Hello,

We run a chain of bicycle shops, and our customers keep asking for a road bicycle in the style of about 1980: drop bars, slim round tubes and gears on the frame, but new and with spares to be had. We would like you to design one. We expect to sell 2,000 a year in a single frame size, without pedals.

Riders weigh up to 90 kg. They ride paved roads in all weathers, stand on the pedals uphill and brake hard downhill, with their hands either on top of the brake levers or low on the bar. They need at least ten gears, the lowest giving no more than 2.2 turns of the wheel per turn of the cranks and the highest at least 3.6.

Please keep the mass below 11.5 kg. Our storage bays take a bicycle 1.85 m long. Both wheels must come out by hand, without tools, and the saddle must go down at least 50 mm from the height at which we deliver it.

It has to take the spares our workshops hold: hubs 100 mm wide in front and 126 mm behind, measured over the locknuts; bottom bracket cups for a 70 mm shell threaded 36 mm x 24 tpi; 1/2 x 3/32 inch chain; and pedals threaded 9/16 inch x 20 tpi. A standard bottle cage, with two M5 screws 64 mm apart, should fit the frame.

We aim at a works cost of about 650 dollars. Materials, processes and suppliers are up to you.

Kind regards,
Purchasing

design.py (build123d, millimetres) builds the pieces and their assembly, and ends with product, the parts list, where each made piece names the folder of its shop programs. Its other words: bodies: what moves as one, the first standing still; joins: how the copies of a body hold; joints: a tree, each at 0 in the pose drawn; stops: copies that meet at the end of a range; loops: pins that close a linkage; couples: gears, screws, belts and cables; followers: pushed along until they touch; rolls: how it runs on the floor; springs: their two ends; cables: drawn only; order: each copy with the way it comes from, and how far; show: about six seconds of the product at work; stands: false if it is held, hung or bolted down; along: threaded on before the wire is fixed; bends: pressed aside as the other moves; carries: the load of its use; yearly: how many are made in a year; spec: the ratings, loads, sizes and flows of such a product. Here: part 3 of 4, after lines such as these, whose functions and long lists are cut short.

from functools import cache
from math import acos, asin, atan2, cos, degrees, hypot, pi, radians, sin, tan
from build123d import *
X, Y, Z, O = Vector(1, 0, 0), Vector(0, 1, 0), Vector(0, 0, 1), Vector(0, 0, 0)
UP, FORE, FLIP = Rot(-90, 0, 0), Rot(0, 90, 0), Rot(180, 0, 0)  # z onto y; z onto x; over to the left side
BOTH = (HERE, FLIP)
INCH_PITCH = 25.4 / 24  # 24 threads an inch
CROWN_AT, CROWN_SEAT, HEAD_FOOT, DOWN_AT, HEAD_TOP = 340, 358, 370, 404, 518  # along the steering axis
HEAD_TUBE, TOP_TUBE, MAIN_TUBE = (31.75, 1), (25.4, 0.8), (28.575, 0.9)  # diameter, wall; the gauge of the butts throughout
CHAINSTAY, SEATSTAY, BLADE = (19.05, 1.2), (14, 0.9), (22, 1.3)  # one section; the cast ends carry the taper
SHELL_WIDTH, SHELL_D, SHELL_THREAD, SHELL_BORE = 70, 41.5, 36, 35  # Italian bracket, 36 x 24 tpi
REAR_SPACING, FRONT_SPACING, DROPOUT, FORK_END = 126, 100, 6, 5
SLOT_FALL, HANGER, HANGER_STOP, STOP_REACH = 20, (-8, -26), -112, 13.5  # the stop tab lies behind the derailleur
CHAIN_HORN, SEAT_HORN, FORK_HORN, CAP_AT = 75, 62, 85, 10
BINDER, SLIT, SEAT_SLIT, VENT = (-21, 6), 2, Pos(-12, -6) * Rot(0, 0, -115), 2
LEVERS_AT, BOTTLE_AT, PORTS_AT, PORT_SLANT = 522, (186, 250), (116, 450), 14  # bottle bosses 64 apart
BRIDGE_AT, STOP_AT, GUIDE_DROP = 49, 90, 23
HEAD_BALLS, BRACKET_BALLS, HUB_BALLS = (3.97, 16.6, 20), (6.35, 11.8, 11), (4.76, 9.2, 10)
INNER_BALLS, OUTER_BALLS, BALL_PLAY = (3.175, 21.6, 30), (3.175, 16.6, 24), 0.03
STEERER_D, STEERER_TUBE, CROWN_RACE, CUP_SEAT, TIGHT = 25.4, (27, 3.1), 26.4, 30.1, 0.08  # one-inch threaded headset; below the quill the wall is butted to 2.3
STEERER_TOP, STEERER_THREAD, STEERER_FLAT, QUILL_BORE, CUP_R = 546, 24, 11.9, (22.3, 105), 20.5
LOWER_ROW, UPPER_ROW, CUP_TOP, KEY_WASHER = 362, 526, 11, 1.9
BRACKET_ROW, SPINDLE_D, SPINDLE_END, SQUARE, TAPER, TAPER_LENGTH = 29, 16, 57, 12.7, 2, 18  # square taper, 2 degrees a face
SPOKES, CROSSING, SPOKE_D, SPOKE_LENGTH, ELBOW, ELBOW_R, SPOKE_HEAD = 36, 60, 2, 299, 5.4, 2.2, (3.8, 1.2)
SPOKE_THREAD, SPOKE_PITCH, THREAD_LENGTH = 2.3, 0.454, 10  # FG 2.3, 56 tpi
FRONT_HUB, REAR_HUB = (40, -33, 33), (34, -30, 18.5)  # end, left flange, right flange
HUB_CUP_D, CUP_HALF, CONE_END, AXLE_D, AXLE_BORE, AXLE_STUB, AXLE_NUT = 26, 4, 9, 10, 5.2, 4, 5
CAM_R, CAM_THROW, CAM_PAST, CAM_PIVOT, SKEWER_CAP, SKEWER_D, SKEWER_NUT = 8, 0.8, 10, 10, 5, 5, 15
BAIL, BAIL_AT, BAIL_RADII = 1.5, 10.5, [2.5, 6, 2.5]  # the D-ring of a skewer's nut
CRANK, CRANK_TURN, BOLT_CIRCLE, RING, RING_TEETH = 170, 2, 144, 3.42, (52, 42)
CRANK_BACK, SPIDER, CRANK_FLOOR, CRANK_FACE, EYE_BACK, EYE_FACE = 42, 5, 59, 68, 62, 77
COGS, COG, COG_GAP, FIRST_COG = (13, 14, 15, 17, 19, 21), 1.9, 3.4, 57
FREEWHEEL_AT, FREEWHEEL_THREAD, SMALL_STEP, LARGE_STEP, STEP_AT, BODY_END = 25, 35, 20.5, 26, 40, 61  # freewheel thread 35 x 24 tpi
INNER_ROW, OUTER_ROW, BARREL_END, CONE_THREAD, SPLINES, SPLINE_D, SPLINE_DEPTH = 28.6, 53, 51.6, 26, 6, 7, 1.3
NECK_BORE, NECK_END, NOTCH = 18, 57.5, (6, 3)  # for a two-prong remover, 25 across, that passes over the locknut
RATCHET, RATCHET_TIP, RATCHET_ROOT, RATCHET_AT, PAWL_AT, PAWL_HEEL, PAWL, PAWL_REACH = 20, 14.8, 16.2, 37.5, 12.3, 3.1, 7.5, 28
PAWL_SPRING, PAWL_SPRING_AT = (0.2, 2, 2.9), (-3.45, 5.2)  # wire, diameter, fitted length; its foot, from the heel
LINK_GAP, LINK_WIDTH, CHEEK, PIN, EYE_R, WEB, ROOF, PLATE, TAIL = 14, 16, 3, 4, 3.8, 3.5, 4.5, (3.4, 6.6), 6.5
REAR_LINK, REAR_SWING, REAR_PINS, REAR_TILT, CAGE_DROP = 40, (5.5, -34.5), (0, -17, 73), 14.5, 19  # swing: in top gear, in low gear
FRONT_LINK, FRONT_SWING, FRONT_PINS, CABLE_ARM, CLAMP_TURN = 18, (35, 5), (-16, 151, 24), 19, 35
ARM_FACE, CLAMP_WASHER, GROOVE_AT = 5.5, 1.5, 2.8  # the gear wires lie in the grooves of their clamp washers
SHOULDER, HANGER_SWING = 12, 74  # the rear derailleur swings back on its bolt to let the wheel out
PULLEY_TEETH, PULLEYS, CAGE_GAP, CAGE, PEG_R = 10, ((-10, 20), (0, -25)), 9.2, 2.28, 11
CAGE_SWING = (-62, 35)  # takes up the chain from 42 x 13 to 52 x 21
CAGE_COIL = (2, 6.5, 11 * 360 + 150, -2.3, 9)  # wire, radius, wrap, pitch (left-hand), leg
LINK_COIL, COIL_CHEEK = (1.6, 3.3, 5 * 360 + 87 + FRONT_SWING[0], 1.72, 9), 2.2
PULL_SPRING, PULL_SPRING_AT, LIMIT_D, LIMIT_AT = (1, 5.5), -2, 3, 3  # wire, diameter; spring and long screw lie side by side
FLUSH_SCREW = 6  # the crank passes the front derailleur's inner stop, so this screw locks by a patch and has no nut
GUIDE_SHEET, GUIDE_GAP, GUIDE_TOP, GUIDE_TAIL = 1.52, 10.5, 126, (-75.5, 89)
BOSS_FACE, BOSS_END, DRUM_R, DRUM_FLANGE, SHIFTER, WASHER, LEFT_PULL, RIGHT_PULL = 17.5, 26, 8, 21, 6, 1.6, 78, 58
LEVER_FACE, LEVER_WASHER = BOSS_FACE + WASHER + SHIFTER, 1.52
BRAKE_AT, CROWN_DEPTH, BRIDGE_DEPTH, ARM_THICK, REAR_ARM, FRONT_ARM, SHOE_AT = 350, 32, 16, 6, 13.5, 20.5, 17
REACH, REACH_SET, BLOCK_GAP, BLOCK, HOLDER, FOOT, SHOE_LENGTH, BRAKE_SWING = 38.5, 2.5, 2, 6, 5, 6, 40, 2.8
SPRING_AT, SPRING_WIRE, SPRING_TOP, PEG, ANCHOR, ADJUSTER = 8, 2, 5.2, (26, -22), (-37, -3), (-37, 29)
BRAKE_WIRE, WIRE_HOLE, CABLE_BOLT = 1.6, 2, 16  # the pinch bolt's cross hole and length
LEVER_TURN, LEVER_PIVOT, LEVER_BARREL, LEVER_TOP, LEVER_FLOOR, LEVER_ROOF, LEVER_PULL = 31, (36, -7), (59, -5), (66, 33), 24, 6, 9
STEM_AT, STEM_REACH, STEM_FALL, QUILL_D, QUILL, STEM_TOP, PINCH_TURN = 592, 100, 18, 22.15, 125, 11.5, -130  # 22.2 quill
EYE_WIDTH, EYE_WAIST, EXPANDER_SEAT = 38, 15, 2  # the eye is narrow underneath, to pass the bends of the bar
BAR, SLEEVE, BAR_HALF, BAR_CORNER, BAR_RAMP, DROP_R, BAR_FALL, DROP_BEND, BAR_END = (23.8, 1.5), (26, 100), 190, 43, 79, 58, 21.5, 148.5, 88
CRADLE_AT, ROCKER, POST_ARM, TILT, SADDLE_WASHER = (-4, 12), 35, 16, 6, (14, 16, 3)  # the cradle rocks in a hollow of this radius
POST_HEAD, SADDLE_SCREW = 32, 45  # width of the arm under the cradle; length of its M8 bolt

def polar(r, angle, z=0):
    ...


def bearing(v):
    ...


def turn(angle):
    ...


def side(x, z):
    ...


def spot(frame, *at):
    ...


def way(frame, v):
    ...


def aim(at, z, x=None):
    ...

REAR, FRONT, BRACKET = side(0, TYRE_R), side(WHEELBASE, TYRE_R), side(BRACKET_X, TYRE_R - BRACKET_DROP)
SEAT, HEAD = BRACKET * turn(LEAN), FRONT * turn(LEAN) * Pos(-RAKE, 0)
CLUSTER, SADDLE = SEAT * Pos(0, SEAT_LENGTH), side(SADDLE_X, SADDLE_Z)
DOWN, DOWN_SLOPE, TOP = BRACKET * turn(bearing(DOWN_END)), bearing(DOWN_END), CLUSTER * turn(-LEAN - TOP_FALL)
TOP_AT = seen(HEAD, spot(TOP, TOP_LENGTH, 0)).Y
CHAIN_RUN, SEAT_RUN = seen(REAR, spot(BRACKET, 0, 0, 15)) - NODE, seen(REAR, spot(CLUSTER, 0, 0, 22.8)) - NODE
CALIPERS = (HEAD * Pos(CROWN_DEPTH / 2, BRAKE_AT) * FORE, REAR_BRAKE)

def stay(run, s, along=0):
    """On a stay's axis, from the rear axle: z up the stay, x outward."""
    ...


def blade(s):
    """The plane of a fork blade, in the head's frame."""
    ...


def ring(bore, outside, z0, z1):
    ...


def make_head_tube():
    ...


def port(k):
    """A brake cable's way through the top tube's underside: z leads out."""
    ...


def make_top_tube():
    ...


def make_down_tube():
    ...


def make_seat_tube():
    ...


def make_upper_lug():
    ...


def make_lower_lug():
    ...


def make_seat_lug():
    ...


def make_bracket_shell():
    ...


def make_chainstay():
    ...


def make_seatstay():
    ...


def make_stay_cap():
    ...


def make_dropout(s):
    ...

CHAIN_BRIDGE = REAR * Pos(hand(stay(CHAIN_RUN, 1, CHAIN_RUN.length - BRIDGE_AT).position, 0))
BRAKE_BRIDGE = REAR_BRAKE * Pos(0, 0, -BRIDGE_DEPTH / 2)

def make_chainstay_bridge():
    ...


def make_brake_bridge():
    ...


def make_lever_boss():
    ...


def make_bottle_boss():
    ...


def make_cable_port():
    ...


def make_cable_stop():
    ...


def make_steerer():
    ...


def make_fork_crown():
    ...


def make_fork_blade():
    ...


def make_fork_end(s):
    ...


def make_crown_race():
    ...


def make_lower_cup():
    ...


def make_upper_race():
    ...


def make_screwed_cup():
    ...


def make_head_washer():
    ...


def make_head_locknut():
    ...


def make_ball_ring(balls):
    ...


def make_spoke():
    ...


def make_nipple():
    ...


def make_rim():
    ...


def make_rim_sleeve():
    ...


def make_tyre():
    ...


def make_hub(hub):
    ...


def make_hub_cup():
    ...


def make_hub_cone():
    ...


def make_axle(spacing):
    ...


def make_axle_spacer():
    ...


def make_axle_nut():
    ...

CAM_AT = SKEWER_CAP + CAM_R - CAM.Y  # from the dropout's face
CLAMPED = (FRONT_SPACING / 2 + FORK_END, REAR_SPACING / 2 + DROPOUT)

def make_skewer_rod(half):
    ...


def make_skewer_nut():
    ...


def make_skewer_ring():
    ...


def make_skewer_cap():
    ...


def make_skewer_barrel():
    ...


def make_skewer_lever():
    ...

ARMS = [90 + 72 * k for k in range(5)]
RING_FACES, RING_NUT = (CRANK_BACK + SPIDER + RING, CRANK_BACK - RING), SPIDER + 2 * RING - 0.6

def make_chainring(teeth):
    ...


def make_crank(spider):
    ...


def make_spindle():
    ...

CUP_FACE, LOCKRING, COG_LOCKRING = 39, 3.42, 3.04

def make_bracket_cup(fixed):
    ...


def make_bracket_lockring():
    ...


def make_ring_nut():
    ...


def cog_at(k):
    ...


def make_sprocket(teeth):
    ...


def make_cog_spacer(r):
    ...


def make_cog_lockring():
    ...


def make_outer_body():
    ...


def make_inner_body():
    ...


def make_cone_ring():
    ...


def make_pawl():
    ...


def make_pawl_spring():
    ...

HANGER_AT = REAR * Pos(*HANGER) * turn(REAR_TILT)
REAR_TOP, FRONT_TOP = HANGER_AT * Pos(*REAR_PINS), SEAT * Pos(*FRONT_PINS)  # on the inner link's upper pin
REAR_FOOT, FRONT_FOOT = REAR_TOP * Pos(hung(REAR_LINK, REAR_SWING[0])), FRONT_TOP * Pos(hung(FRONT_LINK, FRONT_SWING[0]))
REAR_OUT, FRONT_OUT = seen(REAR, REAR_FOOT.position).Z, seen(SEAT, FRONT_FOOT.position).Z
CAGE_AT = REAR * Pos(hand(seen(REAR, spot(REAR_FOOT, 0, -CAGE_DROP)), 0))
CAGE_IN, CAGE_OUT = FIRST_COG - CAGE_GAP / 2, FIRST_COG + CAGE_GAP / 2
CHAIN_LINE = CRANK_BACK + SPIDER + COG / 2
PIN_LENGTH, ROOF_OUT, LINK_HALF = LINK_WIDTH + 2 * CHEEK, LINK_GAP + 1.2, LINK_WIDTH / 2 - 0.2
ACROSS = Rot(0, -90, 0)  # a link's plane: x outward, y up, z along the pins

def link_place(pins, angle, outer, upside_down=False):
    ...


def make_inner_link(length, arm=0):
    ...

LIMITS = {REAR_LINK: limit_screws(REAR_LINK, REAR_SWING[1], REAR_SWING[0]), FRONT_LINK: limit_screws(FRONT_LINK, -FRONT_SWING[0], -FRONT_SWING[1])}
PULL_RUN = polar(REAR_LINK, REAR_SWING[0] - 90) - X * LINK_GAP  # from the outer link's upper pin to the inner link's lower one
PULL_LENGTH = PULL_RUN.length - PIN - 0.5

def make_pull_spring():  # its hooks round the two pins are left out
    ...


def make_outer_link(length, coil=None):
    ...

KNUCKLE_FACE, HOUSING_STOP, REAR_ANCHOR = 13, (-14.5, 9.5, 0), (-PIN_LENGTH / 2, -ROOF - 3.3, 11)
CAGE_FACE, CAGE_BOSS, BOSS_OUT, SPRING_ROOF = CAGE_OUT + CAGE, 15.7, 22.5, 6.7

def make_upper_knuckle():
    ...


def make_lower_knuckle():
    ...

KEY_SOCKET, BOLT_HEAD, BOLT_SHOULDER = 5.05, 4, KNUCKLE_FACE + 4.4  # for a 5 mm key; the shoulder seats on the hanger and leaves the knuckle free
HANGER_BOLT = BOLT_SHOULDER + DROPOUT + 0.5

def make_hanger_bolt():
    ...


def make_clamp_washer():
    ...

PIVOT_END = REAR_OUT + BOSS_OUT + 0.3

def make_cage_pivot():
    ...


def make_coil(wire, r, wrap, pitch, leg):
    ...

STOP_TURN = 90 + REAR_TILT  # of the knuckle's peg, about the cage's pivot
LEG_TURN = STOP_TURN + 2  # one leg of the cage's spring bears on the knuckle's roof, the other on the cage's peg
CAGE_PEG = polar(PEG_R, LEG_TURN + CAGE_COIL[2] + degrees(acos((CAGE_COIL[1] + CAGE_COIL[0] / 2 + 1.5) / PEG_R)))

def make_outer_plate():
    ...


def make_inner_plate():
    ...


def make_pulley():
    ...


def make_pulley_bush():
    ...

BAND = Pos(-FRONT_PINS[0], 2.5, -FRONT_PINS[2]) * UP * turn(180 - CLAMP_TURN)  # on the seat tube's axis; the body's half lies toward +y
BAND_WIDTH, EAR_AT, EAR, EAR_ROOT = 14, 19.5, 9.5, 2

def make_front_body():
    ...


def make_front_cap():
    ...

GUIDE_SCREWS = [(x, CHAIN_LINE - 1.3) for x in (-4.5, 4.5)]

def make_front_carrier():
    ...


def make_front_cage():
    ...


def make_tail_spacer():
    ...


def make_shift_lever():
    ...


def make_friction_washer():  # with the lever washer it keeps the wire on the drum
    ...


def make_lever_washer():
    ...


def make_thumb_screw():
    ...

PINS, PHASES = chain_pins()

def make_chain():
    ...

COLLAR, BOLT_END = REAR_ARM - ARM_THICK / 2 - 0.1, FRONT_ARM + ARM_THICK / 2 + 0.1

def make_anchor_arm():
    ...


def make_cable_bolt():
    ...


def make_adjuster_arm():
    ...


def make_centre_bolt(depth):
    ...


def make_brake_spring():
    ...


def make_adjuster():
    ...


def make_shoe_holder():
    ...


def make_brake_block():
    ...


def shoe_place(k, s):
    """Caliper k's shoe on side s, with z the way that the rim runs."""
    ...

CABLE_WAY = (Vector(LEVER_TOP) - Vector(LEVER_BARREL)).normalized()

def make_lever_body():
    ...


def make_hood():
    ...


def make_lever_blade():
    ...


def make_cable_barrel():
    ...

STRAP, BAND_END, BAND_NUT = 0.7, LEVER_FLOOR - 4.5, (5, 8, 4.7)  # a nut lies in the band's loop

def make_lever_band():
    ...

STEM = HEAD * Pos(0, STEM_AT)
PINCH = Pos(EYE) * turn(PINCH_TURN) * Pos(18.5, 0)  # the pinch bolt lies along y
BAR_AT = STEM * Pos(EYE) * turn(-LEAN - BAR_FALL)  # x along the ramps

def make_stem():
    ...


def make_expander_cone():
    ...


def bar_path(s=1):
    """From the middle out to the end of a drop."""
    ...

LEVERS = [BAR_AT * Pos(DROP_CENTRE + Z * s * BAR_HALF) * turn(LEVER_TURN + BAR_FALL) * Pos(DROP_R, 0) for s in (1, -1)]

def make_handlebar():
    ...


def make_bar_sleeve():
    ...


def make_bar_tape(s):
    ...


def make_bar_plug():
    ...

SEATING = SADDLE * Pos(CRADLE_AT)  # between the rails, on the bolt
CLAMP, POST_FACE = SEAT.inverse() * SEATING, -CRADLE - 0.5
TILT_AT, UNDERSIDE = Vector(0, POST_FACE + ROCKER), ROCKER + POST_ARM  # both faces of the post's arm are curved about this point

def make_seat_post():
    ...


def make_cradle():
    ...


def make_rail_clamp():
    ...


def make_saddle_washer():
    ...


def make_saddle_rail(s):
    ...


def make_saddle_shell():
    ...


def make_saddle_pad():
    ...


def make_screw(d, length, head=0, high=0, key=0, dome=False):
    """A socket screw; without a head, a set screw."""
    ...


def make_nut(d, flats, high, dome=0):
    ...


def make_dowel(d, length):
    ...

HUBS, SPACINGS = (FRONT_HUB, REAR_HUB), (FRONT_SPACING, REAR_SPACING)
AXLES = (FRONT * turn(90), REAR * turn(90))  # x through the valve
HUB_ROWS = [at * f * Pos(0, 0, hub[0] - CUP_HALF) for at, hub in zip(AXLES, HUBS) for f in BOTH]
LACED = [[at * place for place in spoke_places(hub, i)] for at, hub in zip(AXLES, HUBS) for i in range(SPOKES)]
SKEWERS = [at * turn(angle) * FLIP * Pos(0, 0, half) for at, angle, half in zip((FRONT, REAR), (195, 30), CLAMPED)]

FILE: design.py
CAMS = [at * Pos(0, 0, CAM_AT) * Rot(90, 0, 0) for at in SKEWERS]
CRANKS, FREEWHEEL = BRACKET * turn(CRANK_TURN), REAR * turn(PHASES[3])
PAWLS = [FREEWHEEL * turn(a) * Pos(PAWL_AT, 0, BARREL_END - PAWL - 0.1) for a in (0, 180)]
PAWL_SPRINGS = [at * Pos(*PAWL_SPRING_AT, PAWL / 2 + 0.1) * FORE for at in PAWLS]
RING_BOLTS = [CRANKS * Pos(polar(BOLT_CIRCLE / 2, a)) for a in ARMS]
LOWER, UPPER = HEAD * Pos(0, LOWER_ROW) * UP, HEAD * Pos(0, UPPER_ROW) * UP
BOSSES = [DOWN * Pos(LEVERS_AT, 0) * f for f in BOTH]

SHIFTERS = [at * Pos(0, 0, BOSS_FACE + WASHER + SHIFTER / 2) * turn(a) for at, a in zip(BOSSES, (0, -LEFT_PULL))]
BOTTLES = [DOWN * Pos(x, MAIN_TUBE[0] / 2) * UP for x in BOTTLE_AT]
STOP = REAR * stay(CHAIN_RUN, 1, STOP_AT) * Pos(polar(CHAINSTAY[0] / 2 + 3.5, 60))
OUTER_LINKS = (link_place(REAR_TOP, REAR_SWING[0], 1), link_place(FRONT_FOOT, FRONT_SWING[0], 1, True))
INNER_LINKS = (link_place(REAR_TOP, REAR_SWING[0], 0), link_place(FRONT_TOP, FRONT_SWING[0], 0))
LINK_PINS = [at * Pos(-PIN_LENGTH / 2, 0, z) * FORE for at in (REAR_TOP, REAR_FOOT, FRONT_TOP, FRONT_FOOT) for z in (0, LINK_GAP)]
PULL_SPRING_PLACE = link_place(REAR_TOP, 0, 1) * aim(PULL_RUN.normalized() * (PULL_RUN.length - PULL_LENGTH) / 2 + Z * PULL_SPRING_AT, PULL_RUN)
LINK_SPRING = OUTER_LINKS[1] * Pos(0, 0, -LINK_COIL[3] * LINK_COIL[2] / 720)
LIMIT_TIPS = [[at * Pos(LIMITS[length][k]) * FORE for at, length in zip(OUTER_LINKS, LIMITS)] for k in (0, 1)]
LIMIT_NUTS = [at * Pos(PLATE[1], tip.Y, tip.Z) * FORE for at, tips in zip(OUTER_LINKS, (LIMITS[REAR_LINK], LIMITS[FRONT_LINK][1:])) for tip in tips]

CAGE_SPRING = CAGE_AT * Pos(0, 0, CAGE_FACE + CAGE_COIL[0] / 2 + 0.2 - CAGE_COIL[3] * CAGE_COIL[2] / 360) * turn(LEG_TURN)
JOCKEYS = [CAGE_AT * Pos(*at, FIRST_COG) * turn(phase) for at, phase in zip(PULLEYS, PHASES[2:0:-1])]
GUIDE = SEAT * Pos(0, 0, CHAIN_LINE)
GEAR_CLAMPS = (REAR_FOOT * Pos(REAR_ANCHOR) * ACROSS * turn(180), INNER_LINKS[1] * turn(-sum(FRONT_SWING) / 2) * Pos(-CABLE_ARM, 0, ARM_FACE))
SHOES = [shoe_place(k, s) for k in (0, 1) for s in (1, -1)]
ADJUSTERS = [at * Pos(ADJUSTER[0], ADJUSTER[1] + 4.5, FRONT_ARM) * UP for at in CALIPERS]
ANCHORS = [at * Pos(*ANCHOR, REAR_ARM + ARM_THICK / 2) for at in CALIPERS]
BARRELS = [at * Pos(LEVER_BARREL) * turn(bearing(CABLE_WAY)) for at in LEVERS]
SADDLE_BOLT = SEATING * Pos(0, POST_FACE - POST_ARM - SADDLE_WASHER[2])
DEPTHS = (CROWN_DEPTH, BRIDGE_DEPTH)
PLUGS = [BAR_AT * aim(bar_path(s)[-1], polar(1, -DROP_BEND)) for s in (1, -1)]
AXLE_SCREWS = [REAR * turn(180 - SLOT_FALL) * Pos(AXLE_D / 2 + 20, 0, s * (REAR_SPACING + DROPOUT) / 2) * FORE for s in (1, -1)]

if __name__ == "__main__":
    def each(piece, places):
        return [place * piece for place in places]

    def raised(places, z):
        return [place * Pos(0, 0, z) for place in places]

    assembly = Compound(children=[
        HEAD * Pos(0, HEAD_FOOT) * UP * make_head_tube(),  # Head tube-1
        TOP * make_top_tube(),  # Top tube-1
        DOWN * make_down_tube(),  # Down tube-1
        SEAT * make_seat_tube(),  # Seat tube-1
        HEAD * Pos(0, TOP_AT) * make_upper_lug(),  # Upper lug-1
        HEAD * Pos(0, DOWN_AT) * make_lower_lug(),  # Lower lug-1
        CLUSTER * make_seat_lug(),  # Seat lug-1
        BRACKET * make_bracket_shell(),  # Bracket shell-1
        REAR * stay(CHAIN_RUN, 1) * make_chainstay(),  # Right chainstay-1
        REAR * stay(CHAIN_RUN, -1) * make_chainstay(),  # Left chainstay-1
        *each(make_seatstay(), [REAR * stay(SEAT_RUN, s) for s in (1, -1)]),  # Seatstay
        *each(make_stay_cap(), [REAR * stay(SEAT_RUN, s, SEAT_RUN.length - CAP_AT) for s in (1, -1)]),  # Stay cap
        REAR * make_dropout(1),  # Right dropout-1
        REAR * make_dropout(-1),  # Left dropout-1
        CHAIN_BRIDGE * make_chainstay_bridge(),  # Chainstay bridge-1
        BRAKE_BRIDGE * make_brake_bridge(),  # Brake bridge-1
        *each(make_lever_boss(), BOSSES),  # Lever boss
        *each(make_bottle_boss(), BOTTLES),  # Bottle boss
        *each(make_screw(5, 8, 9.5, 2.75, 3, True), raised(BOTTLES, 1.5)),  # Bottle screw
        *each(make_cable_port(), [TOP * port(k) for k in (0, 1)]),  # Cable port
        STOP * make_cable_stop(),  # Cable stop-1
        *each(make_screw(3, 20, 5.5, 3, 2.5), AXLE_SCREWS),  # Axle screw
        HEAD * UP * make_steerer(),  # Steerer-1
        HEAD * make_fork_crown(),  # Fork crown-1
        *each(make_fork_blade(), [HEAD * blade(s) for s in (1, -1)]),  # Fork blade
        HEAD * make_fork_end(1),  # Right fork end-1
        HEAD * make_fork_end(-1),  # Left fork end-1
        LOWER * make_crown_race(),  # Crown race-1
        LOWER * make_lower_cup(),  # Lower cup-1
        UPPER * make_upper_race(),  # Upper race-1
        UPPER * make_screwed_cup(),  # Screwed cup-1
        *each(make_ball_ring(HEAD_BALLS), (LOWER, UPPER)),  # Head ball ring
        UPPER * Pos(0, 0, CUP_TOP) * make_head_washer(),  # Head washer-1
        UPPER * Pos(0, 0, CUP_TOP + KEY_WASHER) * make_head_locknut(),  # Head locknut-1
        AXLES[0] * make_hub(FRONT_HUB),  # Front hub-1
        AXLES[1] * make_hub(REAR_HUB),  # Rear hub-1
        *each(make_hub_cup(), HUB_ROWS),  # Hub cup
        *each(make_ball_ring(HUB_BALLS), HUB_ROWS),  # Hub ball ring
        *each(make_hub_cone(), HUB_ROWS),  # Hub cone
        FRONT * make_axle(FRONT_SPACING),  # Front axle-1
        REAR * make_axle(REAR_SPACING),  # Rear axle-1
        *each(make_axle_spacer(), [REAR * f for f in BOTH]),  # Axle spacer
        *each(make_axle_nut(), [at * f * Pos(0, 0, w / 2 - AXLE_NUT) for at, w in zip(AXLES, SPACINGS) for f in BOTH]),  # Axle nut
        *each(make_spoke(), [spoke for spoke, _ in LACED]),  # Spoke
        *each(make_nipple(), [nipple for _, nipple in LACED]),  # Nipple
        *each(make_rim(), AXLES),  # Rim
        *each(make_rim_sleeve(), AXLES),  # Rim sleeve
        *each(make_tyre(), AXLES),  # Tyre
        FRONT * make_skewer_rod(CLAMPED[0]),  # Front skewer-1
        REAR * make_skewer_rod(CLAMPED[1]),  # Rear skewer-1
        *each(make_skewer_nut(), [at * Pos(0, 0, half) for at, half in zip(AXLES, CLAMPED)]),  # Skewer nut
        *each(make_skewer_ring(), [at * Pos(0, 0, half + BAIL_AT) for at, half in zip(AXLES, CLAMPED)]),  # Skewer ring
        *each(make_skewer_cap(), SKEWERS),  # Skewer cap
        *each(make_skewer_barrel(), CAMS),  # Skewer barrel
        *each(make_skewer_lever(), CAMS),  # Skewer lever
        CRANKS * make_spindle(),  # Spindle-1
        *each(make_ball_ring(BRACKET_BALLS), [BRACKET * f * Pos(0, 0, BRACKET_ROW) for f in BOTH]),  # Bracket ball ring
        BRACKET * make_bracket_cup(True),  # Fixed cup-1
        BRACKET * FLIP * make_bracket_cup(False),  # Adjustable cup-1
        BRACKET * FLIP * Pos(0, 0, SHELL_WIDTH / 2) * make_bracket_lockring(),  # Bracket lockring-1
        CRANKS * make_crank(True),  # Right crank-1
        CRANKS * FLIP * make_crank(False),  # Left crank-1
        *each(make_screw(8, 16, 18, 6.5, 8), raised([CRANKS * f for f in BOTH], CRANK_FLOOR)),  # Crank bolt
        CRANKS * Pos(0, 0, CRANK_BACK + SPIDER) * make_chainring(RING_TEETH[0]),  # Outer chainring-1
        CRANKS * Pos(0, 0, CRANK_BACK) * Rot(0, 180, 0) * make_chainring(RING_TEETH[1]),  # Inner chainring-1
        *each(make_ring_nut(), raised(RING_BOLTS, RING_FACES[1])),  # Chainring nut
        *each(make_screw(8, 7, 12, 1.3, 5), raised(RING_BOLTS, RING_FACES[0])),  # Chainring bolt
        FREEWHEEL * make_inner_body(),  # Freewheel inner body-1
        FREEWHEEL * make_outer_body(),  # Freewheel outer body-1
        FREEWHEEL * make_cone_ring(),  # Freewheel cone-1
        FREEWHEEL * Pos(0, 0, INNER_ROW) * make_ball_ring(INNER_BALLS),  # Inner ball ring-1
        FREEWHEEL * Pos(0, 0, OUTER_ROW) * make_ball_ring(OUTER_BALLS),  # Outer ball ring-1
        *each(make_pawl(), PAWLS),  # Pawl
        *each(make_pawl_spring(), PAWL_SPRINGS),  # Pawl spring
        FREEWHEEL * Pos(0, 0, cog_at(0)) * make_sprocket(COGS[0]),  # Sprocket 13T-1
        FREEWHEEL * Pos(0, 0, cog_at(1)) * make_sprocket(COGS[1]),  # Sprocket 14T-1
        FREEWHEEL * Pos(0, 0, cog_at(2)) * make_sprocket(COGS[2]),  # Sprocket 15T-1
        FREEWHEEL * Pos(0, 0, cog_at(3)) * make_sprocket(COGS[3]),  # Sprocket 17T-1
        FREEWHEEL * Pos(0, 0, cog_at(4)) * make_sprocket(COGS[4]),  # Sprocket 19T-1
        FREEWHEEL * Pos(0, 0, cog_at(5)) * make_sprocket(COGS[5]),  # Sprocket 21T-1
        *each(make_cog_spacer(SMALL_STEP), [FREEWHEEL * Pos(0, 0, cog_at(k) + COG) for k in (1, 2, 3)]),  # Small spacer
        *each(make_cog_spacer(LARGE_STEP), [FREEWHEEL * Pos(0, 0, cog_at(k) + COG) for k in (4, 5)]),  # Large spacer
        FREEWHEEL * Pos(0, 0, FIRST_COG + COG / 2) * make_cog_lockring(),  # Sprocket lockring-1
        REAR * make_chain(),  # Chain-1
        REAR_TOP * make_upper_knuckle(),  # Upper knuckle-1
        REAR_FOOT * make_lower_knuckle(),  # Lower knuckle-1
        HANGER_AT * Pos(0, 0, CLAMPED[1] + BOLT_SHOULDER) * make_hanger_bolt(),  # Hanger bolt-1
        INNER_LINKS[0] * make_inner_link(REAR_LINK),  # Rear inner link-1
        OUTER_LINKS[0] * make_outer_link(REAR_LINK),  # Rear outer link-1
        PULL_SPRING_PLACE * make_pull_spring(),  # Rear link spring-1
        *each(make_dowel(PIN, PIN_LENGTH), LINK_PINS),  # Link pin
        LIMIT_TIPS[0][0] * Pos(0, 0, 8) * make_screw(LIMIT_D, 8, key=1.5),  # Short limit screw-1
        LIMIT_TIPS[0][1] * Pos(0, 0, FLUSH_SCREW) * make_screw(LIMIT_D, FLUSH_SCREW, key=1.5),  # Flush limit screw-1
        *each(make_screw(LIMIT_D, 20, key=1.5), raised(LIMIT_TIPS[1], 20)),  # Long limit screw
        *each(make_nut(LIMIT_D, 5.5, 1.5), LIMIT_NUTS),  # Limit nut
        *each(make_clamp_washer(), GEAR_CLAMPS),  # Clamp washer
        *each(make_screw(4, 6, 7.6, 2.2, 2.5, True), raised(GEAR_CLAMPS, CLAMP_WASHER)),  # Gear cable screw
        CAGE_AT * make_cage_pivot(),  # Cage pivot-1
        CAGE_AT * Pos(0, 0, PIVOT_END) * ring(5.3, 10, 0, 1),  # Pivot washer-1
        CAGE_AT * Pos(0, 0, PIVOT_END + 1) * make_screw(5, 8, 9.5, 2.75, 3, True),  # Pivot screw-1
        CAGE_SPRING * make_coil(*CAGE_COIL),  # Cage spring-1
        CAGE_AT * Pos(polar(PEG_R, STOP_TURN, CAGE_OUT + 0.2)) * make_dowel(3, 20),  # Stop peg-1
        CAGE_AT * Pos(CAGE_PEG + Z * CAGE_OUT) * make_dowel(3, 6),  # Cage peg-1
        CAGE_AT * Pos(0, 0, CAGE_OUT) * make_outer_plate(),  # Outer cage plate-1
        CAGE_AT * Pos(0, 0, CAGE_IN - CAGE) * make_inner_plate(),  # Inner cage plate-1
        *each(make_pulley(), JOCKEYS),  # Pulley
        *each(make_pulley_bush(), JOCKEYS),  # Pulley bush
        *each(make_screw(4, 20, 7.6, 2.2, 2.5, True), raised([at * FLIP for at in JOCKEYS], CAGE_GAP / 2 + CAGE)),  # Pulley screw
        *each(make_nut(4, 7, 5), raised(JOCKEYS, CAGE_GAP / 2 + CAGE)),  # Pulley nut
        FRONT_TOP * make_front_body(),  # Front derailleur body-1
        FRONT_TOP * BAND * turn(180) * make_front_cap(),  # Front derailleur cap-1
        *each(make_screw(5, 16, 8.5, 5, 4), [FRONT_TOP * BAND * turn(180) * Pos(x, EAR) * UP for x in (EAR_AT, -EAR_AT)]),  # Clamp screw
        INNER_LINKS[1] * make_inner_link(FRONT_LINK, CABLE_ARM),  # Front inner link-1
        OUTER_LINKS[1] * make_outer_link(FRONT_LINK, LINK_COIL),  # Front outer link-1
        LINK_SPRING * make_coil(*LINK_COIL),  # Front link spring-1
        FRONT_FOOT * make_front_carrier(),  # Front carrier-1
        GUIDE * make_front_cage(),  # Front cage-1
        *each(make_screw(3, 6, 5.5, 3, 2.5), [SEAT * Pos(FRONT_PINS[0] + x, GUIDE_TOP - GUIDE_SHEET, z) * UP * FLIP for x, z in GUIDE_SCREWS]),  # Cage screw
        GUIDE * Pos(GUIDE_TAIL) * make_tail_spacer(),  # Tail spacer-1
        GUIDE * Pos(*GUIDE_TAIL, GUIDE_GAP / 2 + GUIDE_SHEET) * make_screw(3, 16, 5.5, 3, 2.5),  # Tail screw-1
        GUIDE * Pos(*GUIDE_TAIL, -GUIDE_GAP / 2 - GUIDE_SHEET) * FLIP * make_nut(3, 5.5, 2.4),  # Tail nut-1

        *each(make_friction_washer(), raised(BOSSES, BOSS_FACE)),  # Friction washer
        *each(make_shift_lever(), SHIFTERS),  # Shift lever
        *each(make_lever_washer(), raised(BOSSES, LEVER_FACE)),  # Lever washer
        *each(ring(5.3, 10, 0, 0.5), raised(BOSSES, LEVER_FACE + LEVER_WASHER)),  # Wave washer
        *each(make_thumb_screw(), raised(BOSSES, LEVER_FACE + LEVER_WASHER + 0.5)),  # Thumb screw
        CALIPERS[0] * make_centre_bolt(CROWN_DEPTH),  # Front centre bolt-1
        CALIPERS[1] * make_centre_bolt(BRIDGE_DEPTH),  # Rear centre bolt-1
        *each(make_anchor_arm(), CALIPERS),  # Anchor arm
        *each(make_adjuster_arm(), CALIPERS),  # Adjuster arm
        *each(ring(8.1, 14, -0.4, 0.4), raised(CALIPERS, SHOE_AT)),  # Arm shim
        *each(ring(6.4, 12, 0, WASHER), raised(CALIPERS, BOLT_END) + [at * FLIP * Pos(0, 0, d) for at, d in zip(CALIPERS, DEPTHS)]),  # Brake washer
        *each(make_nut(6, 10, 4.8, 12), raised(CALIPERS, BOLT_END + WASHER)),  # Dome nut
        *each(make_nut(6, 10, 7), [at * FLIP * Pos(0, 0, d + WASHER) for at, d in zip(CALIPERS, DEPTHS)]),  # Brake nut
        *each(make_brake_spring(), CALIPERS),  # Brake spring
        *each(make_adjuster(), ADJUSTERS),  # Adjuster
        *each(make_nut(6, 10, 3), ADJUSTERS),  # Adjuster nut
        *each(make_cable_bolt(), raised(ANCHORS, WASHER + BRAKE_WIRE)),  # Brake cable screw
        *each(ring(6.4, 12, 0, WASHER), ANCHORS),  # Brake cable washer
        *each(make_nut(6, 10, 5.2), raised([at * FLIP for at in ANCHORS], ARM_THICK)),  # Brake cable nut
        *each(make_shoe_holder(), SHOES),  # Shoe holder
        *each(make_brake_block(), SHOES),  # Brake block
        *each(ring(5.3, 10, 0, 1), [at * FORE for at in SHOES]),  # Shoe washer
        *each(make_screw(5, 12, 9.5, 2.75, 3, True), [at * FORE * Pos(0, 0, 1 + FOOT) for at in SHOES]),  # Shoe screw
        STEM * make_stem(),  # Stem-1
        STEM * Pos(0, -QUILL) * UP * make_expander_cone(),  # Expander cone-1
        STEM * Pos(0, EXPANDER_SEAT) * UP * make_screw(8, 130, 13, 8, 6),  # Expander bolt-1
        *each(make_screw(6, 20, 10, 6, 5), (STEM * PINCH * Pos(0, 10) * UP, CLUSTER * Pos(*BINDER, 11))),  # Pinch bolt
        BAR_AT * make_handlebar(),  # Handlebar-1
        *each(make_bar_sleeve(), [BAR_AT * turn(a) for a in (0, 180)]),  # Bar sleeve
        BAR_AT * make_bar_tape(1),  # Right tape-1
        BAR_AT * make_bar_tape(-1),  # Left tape-1
        *each(make_bar_plug(), PLUGS),  # Bar plug
        *each(make_lever_body(), LEVERS),  # Lever body
        *each(make_lever_band(), LEVERS),  # Lever band
        *each(make_nut(*BAND_NUT), [at * Pos(BAND_END - STRAP - BAND_NUT[2], 0) * FORE * turn(90) for at in LEVERS]),  # Band nut
        *each(make_screw(5, 10, 8.5, 5, 4), [at * Pos(LEVER_FLOOR, 0) * FORE for at in LEVERS]),  # Band screw
        *each(make_hood(), LEVERS),  # Hood
        *each(make_lever_blade(), LEVERS),  # Lever blade
        *each(make_dowel(4, 22), [at * Pos(*LEVER_PIVOT, -11) for at in LEVERS]),  # Lever pin
        *each(make_cable_barrel(), BARRELS),  # Cable barrel
        SEAT * make_seat_post(),  # Seat post-1
        SEATING * make_cradle(),  # Cradle-1
        SEATING * FORE * turn(180) * make_rail_clamp(),  # Rail clamp-1
        SADDLE_BOLT * make_saddle_washer(),  # Saddle washer-1
        SADDLE_BOLT * UP * FLIP * make_screw(8, SADDLE_SCREW, 14, 4.4, 5, True),  # Saddle bolt-1
        SADDLE * make_saddle_rail(1),  # Right rail-1
        SADDLE * make_saddle_rail(-1),  # Left rail-1
        SADDLE * make_saddle_shell(),  # Saddle shell-1
        SADDLE * make_saddle_pad(),  # Saddle pad-1
    ])


# ---- The product
def n(names, *numbers):
    """Copies' names: each of the pieces with each of the numbers."""
    return [f"{name}-{k}" for name in names.split(", ") for k in numbers or (1,)]


def made(names, material, finish):
    return {name: {"folder": name.lower().replace(" ", "_"), "material": material, "finish": finish} for name in names.split(", ")}


def thread(male, d, pitch, *ends):
    return {"male": male, "d": round(d, 2), "pitch": pitch, "from": ends[0] if isinstance(ends[0], Vector) else Z * ends[0], "to": ends[1] if isinstance(ends[1], Vector) else Z * ends[1]}


def put(copies, frame=None, toward=Z, travel=20):
    return {"put": copies, **({"from": way(frame, toward), "travel": travel} if frame else {})}


def led(copies, frame, *moves):
    return {"put": copies, "path": [way(frame, move) for move in moves]}


def group(name, *steps):
    return {"group": name, "steps": list(steps)}


def hinge(name, on, frame, axis, span=None, **more):
    return {"name": name, "type": "hinge", "on": on, "moves": name, "at": frame.position, "axis": way(frame, axis), **({"range": span} if span else {}), **more}


def joined(how, pairs):
    return [[*[name if name[-1].isdigit() else name + "-1" for name in pair.split(" + ")], how] for pair in pairs.split(", ")]


def via(body, frame, at, heading):
    return [body, spot(frame, at), way(frame, Vector(heading).normalized())]


def coil_ends(copy, frame, size, first, second):
    wire, r, wrap, pitch, leg = size
    return {"copy": copy, "from": [first, spot(frame, r, -leg, 0)], "to": [second, spot(frame * turn(wrap), r, leg, pitch * wrap / 360)]}


PAINT, ALLOY, DARK = "#cfc584 paint", "polished aluminium", "blackened steel"
ENDS, SIDES, WORLD = ("Front", "Rear"), ("Right", "Left"), side(0, 0)
pieces = {
    **made("Head tube, Top tube, Down tube, Seat tube, Left chainstay, Seatstay, Chainstay bridge, Steerer, Fork blade", "alloy steel 42CrMo4", PAINT),
    "Right chainstay": {"folder": "left_chainstay", "material": "alloy steel 42CrMo4", "finish": "chrome"},
    **made("Upper lug, Lower lug, Seat lug, Bracket shell, Brake bridge", "cast steel", PAINT), **made("Expander cone", "cast steel", "zinc steel"),
    **made("Right dropout, Left dropout, Right fork end, Left fork end", "alloy steel 42CrMo4", PAINT),
    **made("Stay cap, Lever boss, Bottle boss, Cable port, Cable stop", "structural steel S355", PAINT),
    **made("Crown race, Lower cup, Upper race, Screwed cup, Fixed cup, Adjustable cup", "case-hardening steel 16MnCr5", "chrome"),
    **made("Hub cup, Hub cone, Spindle, Freewheel inner body, Freewheel outer body, Freewheel cone", "case-hardening steel 16MnCr5", DARK),
    **made("Front axle, Rear axle", "alloy steel 42CrMo4", DARK), **made("Sprocket lockring", "mild steel S235", DARK), **made("Bracket lockring", "mild steel S235", "chrome"),
    **made("Fork crown, Front centre bolt, Rear centre bolt, Hanger bolt, Front skewer, Rear skewer, Skewer lever, Skewer cap, Skewer barrel, Right rail, Left rail", "alloy steel 42CrMo4", "chrome"),
    **made("Head locknut, Skewer nut, Axle spacer, Adjuster, Cable barrel, Pulley bush, Tail spacer", "free-cutting steel 11SMnPb30", "chrome"),
    **made("Spoke, Skewer ring, Head washer, Lever washer, Cage pivot, Outer cage plate, Inner cage plate, Front cage", "stainless steel 304", "stainless steel"),  # spoke wire is drawn hard
    **made("Right crank, Left crank, Stem, Seat post, Cradle, Rail clamp, Anchor arm, Adjuster arm, Lever blade, Shift lever", "aluminium 7075-T6", ALLOY),
    **made("Front hub, Rear hub, Handlebar, Bar sleeve, Rim sleeve, Saddle washer, Small spacer, Large spacer", "aluminium 6061-T6", ALLOY),
    **made("Upper knuckle, Lower knuckle, Rear inner link, Rear outer link, Front derailleur body, Front derailleur cap, Front inner link, Front outer link, Front carrier, Lever body, Shoe holder", "aluminium A356", ALLOY),
    **made("Outer chainring, Inner chainring", "aluminium 7075-T6", "aluminium"),
    **made("Rim", "aluminium 6061-T6", "#77797a anodised aluminium"),
    **made(", ".join(f"Sprocket {teeth}T" for teeth in COGS), "spring steel", DARK),
    **made("Pawl", "sintered steel", DARK),
    **made("Pawl spring, Rear link spring, Front link spring, Cage spring, Brake spring", "spring steel", "zinc steel"),
    **made("Pulley, Friction washer", "acetal (POM)", "black plastic"), **made("Bar plug", "TPE", "#c9cacc plastic"), **made("Saddle shell", "PA6", "black plastic"),
    **made("Saddle pad", "foam", "#1e1e1e leather"), **made("Hood", "rubber NR", "#b8963e rubber"), **made("Brake block", "rubber EPDM", "black rubber"),
    **{name: {"bought": size} for name, size in {
        "Bottle screw": "ISO7380 M5x8", "Axle screw": "ISO4762 M3x20", "Link pin": "ISO2338 4x22", "Gear cable screw": "ISO7380 M4x6",
        "Short limit screw": "ISO4026 M3x8", "Long limit screw": "ISO4026 M3x20", "Limit nut": "ISO4035 M3", "Cage peg": "ISO2338 3x6", "Pivot washer": "ISO7089 M5", "Pivot screw": "ISO7380 M5x8",
        "Pulley screw": "ISO7380 M4x20", "Pulley nut": "ISO10511 M4", "Clamp screw": "ISO4762 M5x16", "Cage screw": "ISO4762 M3x6", "Tail screw": "ISO4762 M3x16", "Tail nut": "ISO4032 M3",
        "Wave washer": "DIN137 M5", "Brake washer": "ISO7089 M6", "Dome nut": "DIN1587 M6", "Brake nut": "ISO7040 M6", "Adjuster nut": "ISO4035 M6",
        "Brake cable washer": "ISO7089 M6", "Brake cable nut": "ISO4032 M6", "Shoe washer": "ISO7089 M5", "Shoe screw": "ISO7380 M5x12", "Expander bolt": "ISO4762 M8x130", "Pinch bolt": "ISO4762 M6x20",
        "Band screw": "ISO4762 M5x10", "Band nut": "ISO4032 M5", "Lever pin": "ISO2338 4x22", "Saddle bolt": f"ISO7380 M8x{SADDLE_SCREW}"}.items()},
    "Stop peg": {"bought": "hardened dowel pin 3 x 20", "material": "bearing steel 100Cr6", "finish": "steel"},
    **{f"{name} ball ring": {"bought": f"caged steel balls, {balls[2]} x {balls[0]} mm", "material": "bearing steel 100Cr6", "finish": "steel"}
       for name, balls in (("Head", HEAD_BALLS), ("Hub", HUB_BALLS), ("Bracket", BRACKET_BALLS), ("Inner", INNER_BALLS), ("Outer", OUTER_BALLS))},
    **{f"{s} tape": {"bought": "cotton handlebar tape", "material": "fabric", "finish": "#2a2a2c fabric", "grams": 20} for s in SIDES},
    "Tyre": {"bought": "tubular tyre 700 x 22 with Presta valve", "material": "rubber", "finish": "#c4863a rubber", "grams": 260},
    "Chain": {"bought": f"bicycle chain 1/2 x 3/32, {len(PINS)} links", "material": "steel", "finish": "#857c6c steel", "grams": 310, "flexible": True},
    "Nipple": {"bought": "spoke nipple FG 2.3 x 12", "material": "brass", "finish": "nickel", "threads": [thread(False, SPOKE_THREAD, SPOKE_PITCH, -8, 0.8)]},
    "Axle nut": {"bought": "serrated hub locknut M10 x 1, hardened", "material": "steel", "finish": DARK, "threads": [thread(False, AXLE_D, 1, 0, AXLE_NUT)]},
    "Brake cable screw": {"bought": f"drilled cable pinch bolt M6 x {CABLE_BOLT}", "material": "steel", "finish": "chrome", "threads": [thread(True, 6, 1, -4, -CABLE_BOLT)]},
    "Flush limit screw": {"bought": f"stainless set screw M3 x {FLUSH_SCREW} with nylon locking patch", "material": "stainless steel 304", "finish": "stainless steel", "threads": [thread(True, LIMIT_D, 0.5, 0, -FLUSH_SCREW)]},
    "Clamp washer": {"bought": "grooved cable clamp washer M4", "material": "steel", "finish": "zinc steel"},
    "Chainring nut": {"bought": "chainring sleeve nut M8 x 0.75", "material": "steel", "finish": "chrome", "threads": [thread(False, 8, 0.75, -1, RING_NUT)]},
    "Chainring bolt": {"bought": "chainring bolt M8 x 0.75", "material": "steel", "finish": "chrome", "threads": [thread(True, 8, 0.75, 0, -7)]},
    "Crank bolt": {"bought": "crank bolt M8 x 1, 16 long, 18 mm head", "material": "steel", "finish": DARK, "threads": [thread(True, 8, 1, 0, -16)]},
    "Thumb screw": {"bought": "D-ring thumb screw M5 x 8", "material": "steel", "finish": "chrome", "threads": [thread(True, 5, 0.8, 0, -8)]},
    "Lever band": {"bought": "brake lever clip 23.8", "material": "spring steel", "finish": "zinc steel"},
    "Arm shim": {"bought": "brass shim ring 8 x 14 x 0.8", "material": "brass", "finish": "brass"},
}
for name in ("Spoke", "Lever band", "Brake spring", "Front link spring"):
    pieces[name]["flexible"] = True
THREADS = {  # those between two made pieces: male, diameter, pitch, from, to
    "Steerer": [(True, STEERER_D, INCH_PITCH, STEERER_TOP, STEERER_TOP - STEERER_THREAD)],
    "Screwed cup": [(False, STEERER_D, INCH_PITCH, CUP_TOP, 2)], "Head locknut": [(False, STEERER_D, INCH_PITCH, 9, 0)],
    "Bracket shell": [(False, SHELL_THREAD, INCH_PITCH, s * SHELL_WIDTH / 2, s * (SHELL_WIDTH / 2 - 15)) for s in (1, -1)],
    "Fixed cup": [(True, SHELL_THREAD, INCH_PITCH, 23, SHELL_WIDTH / 2 - 2)], "Adjustable cup": [(True, SHELL_THREAD, INCH_PITCH, 23, CUP_FACE)],
    "Bracket lockring": [(False, SHELL_THREAD, INCH_PITCH, LOCKRING, 0)], "Hub cone": [(False, AXLE_D, 1, CONE_END, -2)],
    "Front axle": [(True, AXLE_D, 1, s * FRONT_SPACING / 2, s * 30) for s in (1, -1)], "Rear axle": [(True, AXLE_D, 1, s * (REAR_SPACING / 2 + AXLE_STUB), s * 25) for s in (1, -1)],
    "Rear hub": [(True, FREEWHEEL_THREAD, INCH_PITCH, REAR_HUB[0], FREEWHEEL_AT + 2)],
    "Freewheel inner body": [(False, FREEWHEEL_THREAD, INCH_PITCH, FREEWHEEL_AT, REAR_HUB[0]), (True, CONE_THREAD, 1, NECK_END, BARREL_END + 2)],
    "Freewheel cone": [(False, CONE_THREAD, 1, NECK_END, BARREL_END)], "Freewheel outer body": [(True, 2 * SMALL_STEP, 0.75, BODY_END, FIRST_COG)],
    "Sprocket lockring": [(False, 2 * SMALL_STEP, 0.75, COG_LOCKRING, 0)],
    **{f"{end} skewer": [(True, SKEWER_D, 0.8, half + SKEWER_NUT - 1, half - 6), (True, SKEWER_D, 0.8, -half - CAM_AT - 2.5, -half - CAM_AT + 7)] for end, half in zip(ENDS, CLAMPED)},
    "Skewer nut": [(False, SKEWER_D, 0.8, 0, SKEWER_NUT)], "Skewer barrel": [(False, SKEWER_D, 0.8, Y * CAM_PIVOT / 2, Y * -CAM_PIVOT / 2)],
    "Right dropout": [(False, 10, 1, Vector(*HANGER, REAR_SPACING / 2), Vector(*HANGER, REAR_SPACING / 2 + DROPOUT))], "Hanger bolt": [(True, 10, 1, -HANGER_BOLT, -BOLT_SHOULDER - 1.5)],
    **{f"{end} centre bolt": [(True, 6, 1, -depth - 10, -depth + 2), (True, 6, 1, BOLT_END + 8, BOLT_END + 1.5)] for end, depth in zip(ENDS, DEPTHS)},
    "Adjuster": [(True, 6, 1, -12, 4.3)], "Adjuster arm": [(False, 6, 1, Vector(ADJUSTER[0], ADJUSTER[1] + 4.5, FRONT_ARM), Vector(ADJUSTER[0], ADJUSTER[1] - 4.5, FRONT_ARM))],
}
for name, rows in THREADS.items():
    pieces[name]["threads"] = [thread(*row) for row in rows]

SPOKE_NUMBERS = [range(1 + k * SPOKES, 1 + (k + 1) * SPOKES) for k in (0, 1)]
COG_STACK = n("Sprocket 21T") + n("Large spacer", 2) + n("Sprocket 19T, Large spacer, Sprocket 17T") + n("Small spacer", 3) + n("Sprocket 15T") + n("Small spacer", 2) + n("Sprocket 14T, Small spacer, Sprocket 13T, Sprocket lockring")
SHOE_PARTS = "Shoe holder, Brake block, Shoe washer, Shoe screw"
bodies = {  # a ball ring runs between two bodies and is listed with one
    "frame": [],
    "steering": n("Steerer, Fork crown, Right fork end, Left fork end, Crown race, Screwed cup, Head washer, Head locknut, Front axle, Front skewer, Skewer nut, Skewer ring, Skewer cap, Skewer barrel, "
                  "Front centre bolt, Arm shim, Dome nut, Brake nut, Brake spring, Stem, Expander cone, Expander bolt, Pinch bolt, Handlebar, Right tape, Left tape")
    + n("Bar sleeve, Fork blade, Hub cone, Hub ball ring, Axle nut, Bar plug, Lever body, Lever band, Band nut, Band screw, Hood, Lever pin", 1, 2) + n("Brake washer", 1, 3),
    "front wheel": n("Front hub, Rim, Rim sleeve, Tyre") + n("Hub cup", 1, 2) + n("Spoke, Nipple", *SPOKE_NUMBERS[0]),
    "rear wheel": n("Rear hub, Freewheel inner body, Freewheel cone, Inner ball ring, Outer ball ring") + n("Rim, Rim sleeve, Tyre", 2) + n("Hub cup", 3, 4) + n("Pawl spring", 1, 2) + n("Spoke, Nipple", *SPOKE_NUMBERS[1]),
    "freewheel": n("Freewheel outer body") + COG_STACK, "pawl 1": n("Pawl", 1), "pawl 2": n("Pawl", 2),
    "cranks": n("Spindle, Right crank, Left crank, Outer chainring, Inner chainring") + n("Crank bolt", 1, 2) + n("Chainring nut, Chainring bolt", 1, 2, 3, 4, 5),
    "upper knuckle": n("Upper knuckle, Rear link spring") + n("Link pin", 1, 2),
    "rear shift": n("Rear outer link, Short limit screw, Long limit screw") + n("Limit nut", 1, 2), "rear inner link": n("Rear inner link"),
    "lower knuckle": n("Lower knuckle, Gear cable screw, Clamp washer, Stop peg, Cage spring") + n("Link pin", 3, 4),
    "cage": n("Outer cage plate, Inner cage plate, Cage pivot, Cage peg, Pivot washer, Pivot screw") + n("Pulley bush, Pulley screw, Pulley nut", 1, 2), "guide pulley": n("Pulley", 1), "tension pulley": n("Pulley", 2),
    "front shift": n("Front inner link") + n("Gear cable screw, Clamp washer", 2), "front outer link": n("Front outer link, Flush limit screw") + n("Long limit screw", 2) + n("Limit nut", 3),
    "front cage": n("Front carrier, Front cage, Tail spacer, Tail screw, Tail nut, Front link spring") + n("Cage screw", 1, 2) + n("Link pin", 7, 8),
    **{f"{s.lower()} shifter": n("Shift lever", k) for k, s in enumerate(SIDES, 1)},
    **{f"{s.lower()} brake lever": n("Lever blade", k) for k, s in enumerate(SIDES, 1)},
    "barrel 1": n("Cable barrel", 1), "barrel 2": n("Cable barrel", 2),
    **{f"{end.lower()} skewer": n("Skewer lever", k) for k, end in enumerate(ENDS, 1)},
    **{f"{end.lower()} anchor arm": n("Anchor arm, Brake cable screw, Brake cable washer, Brake cable nut", k) + n(SHOE_PARTS, 2 * k - 1) for k, end in enumerate(ENDS, 1)},
    **{f"{end.lower()} adjuster arm": n("Adjuster arm, Adjuster, Adjuster nut", k) + n(SHOE_PARTS, 2 * k) for k, end in enumerate(ENDS, 1)},
    "saddle": n("Cradle, Rail clamp, Saddle washer, Saddle bolt, Right rail, Left rail, Saddle shell, Saddle pad"),
}
REAR_TRAVEL, FRONT_TRAVEL, STEERING = REAR_SWING[0] - REAR_SWING[1], FRONT_SWING[0] - FRONT_SWING[1], (-90, 90)
HOSTS = ("steering", "frame")

joints = [  # stem, bar, post, rails, blocks, bearing cones and the rear axle are set with a tool and have no joint here
    hinge("steering", "frame", LOWER, Z, STEERING, holds_by="hand"),
    hinge("front wheel", "steering", FRONT, -Z), hinge("rear wheel", "frame", REAR, -Z), hinge("cranks", "frame", BRACKET, -Z),
    hinge("freewheel", "rear wheel", FREEWHEEL * Pos(0, 0, STEP_AT), Z),  # it turns backward only: forward the pawls lock it
    *[hinge(f"pawl {k}", "rear wheel", at * Pos(0, 0, PAWL / 2), Z, (0, 13)) for k, at in enumerate(PAWLS, 1)],
    hinge("right shifter", "frame", SHIFTERS[0], Z, (0, RIGHT_PULL), holds_by=n("Friction washer, Shift lever", 1)),
    hinge("left shifter", "frame", SHIFTERS[1], Z, (0, LEFT_PULL), holds_by=n("Friction washer, Shift lever", 2)),
    hinge("upper knuckle", "frame", HANGER_AT * Pos(0, 0, REAR_PINS[2]), -Z, (0, HANGER_SWING), holds_by="load"),  # the chain's pull keeps it at its stop
    hinge("rear shift", "upper knuckle", OUTER_LINKS[0], -Z, (0, REAR_TRAVEL)), hinge("rear inner link", "upper knuckle", INNER_LINKS[0], -Z, (0, REAR_TRAVEL)),
    hinge("lower knuckle", "rear shift", REAR_FOOT * Pos(0, 0, LINK_GAP), -X, (0, REAR_TRAVEL)),
    hinge("cage", "lower knuckle", CAGE_AT * Pos(0, 0, REAR_OUT), Z, CAGE_SWING),
    hinge("guide pulley", "cage", JOCKEYS[0], -Z), hinge("tension pulley", "cage", JOCKEYS[1], -Z),
    hinge("front shift", "frame", FRONT_TOP, X, (0, FRONT_TRAVEL)), hinge("front outer link", "frame", FRONT_TOP * Pos(0, 0, LINK_GAP), X, (0, FRONT_TRAVEL)),
    hinge("front cage", "front shift", FRONT_FOOT, -X, (0, FRONT_TRAVEL)),
    *[hinge(f"{s.lower()} brake lever", "steering", at * Pos(LEVER_PIVOT), -Z, (0, LEVER_PULL)) for s, at in zip(SIDES, LEVERS)],  # until the blocks touch; then wire and arms give some 15 degrees more
    *[hinge(f"barrel {k}", f"{s.lower()} brake lever", at, Z, holds_by="load") for k, (s, at) in enumerate(zip(SIDES, BARRELS), 1)],  # the wire turns it, and keeps it in the blade
    *[hinge(f"{end.lower()} anchor arm", on, at * Pos(0, 0, REAR_ARM), -Z, (0, BRAKE_SWING)) for end, on, at in zip(ENDS, HOSTS, CALIPERS)],
    *[hinge(f"{end.lower()} adjuster arm", on, at * Pos(0, 0, FRONT_ARM), Z, (0, BRAKE_SWING)) for end, on, at in zip(ENDS, HOSTS, CALIPERS)],
    *[hinge(f"{end.lower()} skewer", on, at, Z, (0, 180), holds_by=n("Skewer lever, Skewer cap", k)) for k, (end, on, at) in enumerate(zip(ENDS, HOSTS, CAMS), 1)],
    hinge("saddle", "frame", SEATING * Pos(TILT_AT), Z, (-TILT, TILT), holds_by=n("Cradle, Seat post")),
]


def brake_cable(lever, k, *between):
    """The wire in the lever, the housing to the adjuster, and the wire through the anchor."""
    end, at = ENDS[k].lower(), LEVERS[lever]
    points = [via(f"{SIDES[lever].lower()} brake lever", at, LEVER_BARREL, CABLE_WAY), via("steering", at, LEVER_TOP, CABLE_WAY), *between,
              *[via(f"{end} adjuster arm", ADJUSTERS[k], Z * z, -Z) for z in (18, -12)], *[via(f"{end} anchor arm", ANCHORS[k], (0, y, WASHER + BRAKE_WIRE / 2), -Y) for y in (6, -12)]]
    return [{"d": BRAKE_WIRE, "finish": "steel", "through": points}, {"d": 4.8, "finish": "#3a3a3a plastic", "through": points[1:-3]}]


def gear_wire(k, *onward):
    """From a shift lever's drum, down the tube and through the guide under the bracket."""
    s = 1 - 2 * k
    return {"d": 1.2, "finish": "steel", "through": [
        via(f"{SIDES[k].lower()} shifter", DOWN, (LEVERS_AT, -DRUM_R - 1.1, s * (LEVER_FACE - SHIFTER / 2)), (-1, -0.03, -0.03 * s)), via("frame", DOWN, (10, -GUIDE_DROP - 0.5, 7 * s), (-1, -0.03, -0.03 * s)),
        via("frame", BRACKET, (0, -GUIDE_DROP, 7 * s), -X), *onward]}


GEAR_HOUSING = [via("frame", STOP, (0, 0, 4), -Z), via("frame", REAR, (10, 27, 79), (-1, 0.35, 0)), via("frame", REAR, (-33, 5, 77), (-0.15, -1, 0)), via("upper knuckle", REAR_TOP, HOUSING_STOP, -Y)]
cables = [
    *brake_cable(1, 0, via("steering", WORLD, (958, 998, -45), (-1, 0, 1.2)), via("steering", WORLD, (877, 880, 40), (-0.1, -1, 0))),
    *brake_cable(0, 1, via("steering", WORLD, (955, 995, 95), (-1, 0, -0.8)), via("frame", WORLD, (830, 868, -28), (-1, -1.1, -0.1)), via("frame", WORLD, (765, 793, -19), (-1, -0.7, 0.3)),
                 via("frame", TOP * port(1), (0, 0, 22), -Z), via("frame", TOP * port(1), (0, 0, -12), -Z), via("frame", TOP, (PORTS_AT[1] - 60, -2, 0), -X), via("frame", TOP, (PORTS_AT[0] + 60, -2, 0), -X),
                 via("frame", TOP * port(0), (0, 0, -12), Z), via("frame", TOP * port(0), (0, 0, 22), Z),
                 via("frame", WORLD, (250, 790, -33), (-1, -0.1, -0.1))),
    gear_wire(0, via("frame", BRACKET, (-12, -GUIDE_DROP + 1, 8), (-1, 0.23, 0.18)), via("frame", STOP, (0, 0, 12), -Z), *GEAR_HOUSING, via("lower knuckle", GEAR_CLAMPS[0], (-GROOVE_AT, 0, 0.4), Y)),
    {"d": 4, "finish": "steel", "through": GEAR_HOUSING},
    gear_wire(1, via("frame", SEAT, (-23, 0, -1), (0, 1, 0.02)), ["front shift", spot(GEAR_CLAMPS[1], -GROOVE_AT, 0, 0.4), way(SEAT, Y)]),
]


def wheel_steps(k):
    at, end, cups = AXLES[k], ENDS[k], (2 * k + 1, 2 * k + 2)
    steps = [put(n(f"{end} hub"))]
    steps += [put(n(name, i), HUB_ROWS[i - 1], Z, 12) for i in cups for name in ("Hub cup", "Hub ball ring")]
    steps += [put(n(f"{end} axle"), at, Z, 140)]
    for i in cups:
        steps += [put(copy, HUB_ROWS[i - 1], Z, 45) for copy in [n("Hub cone", i)] + [n("Axle spacer", i - 2)] * k + [n("Axle nut", i)]]
    steps += [group(f"rim {k + 1}", put(n("Rim sleeve", k + 1)), {"put": n("Rim", k + 1), "in_place": "opened"})]  # the hoop is sprung open, and its ends slide over the sleeve
    steps += [{"put": n("Spoke", *SPOKE_NUMBERS[k]), "in_place": "threaded"}, put([f"@rim {k + 1}"], at, Z, 60)]
    steps += [put(n("Nipple", i), LACED[i - 1][1], Z, 26) for i in SPOKE_NUMBERS[k]]
    return steps + [{"put": n("Tyre", k + 1), "in_place": "opened"}]  # stretched over the rim
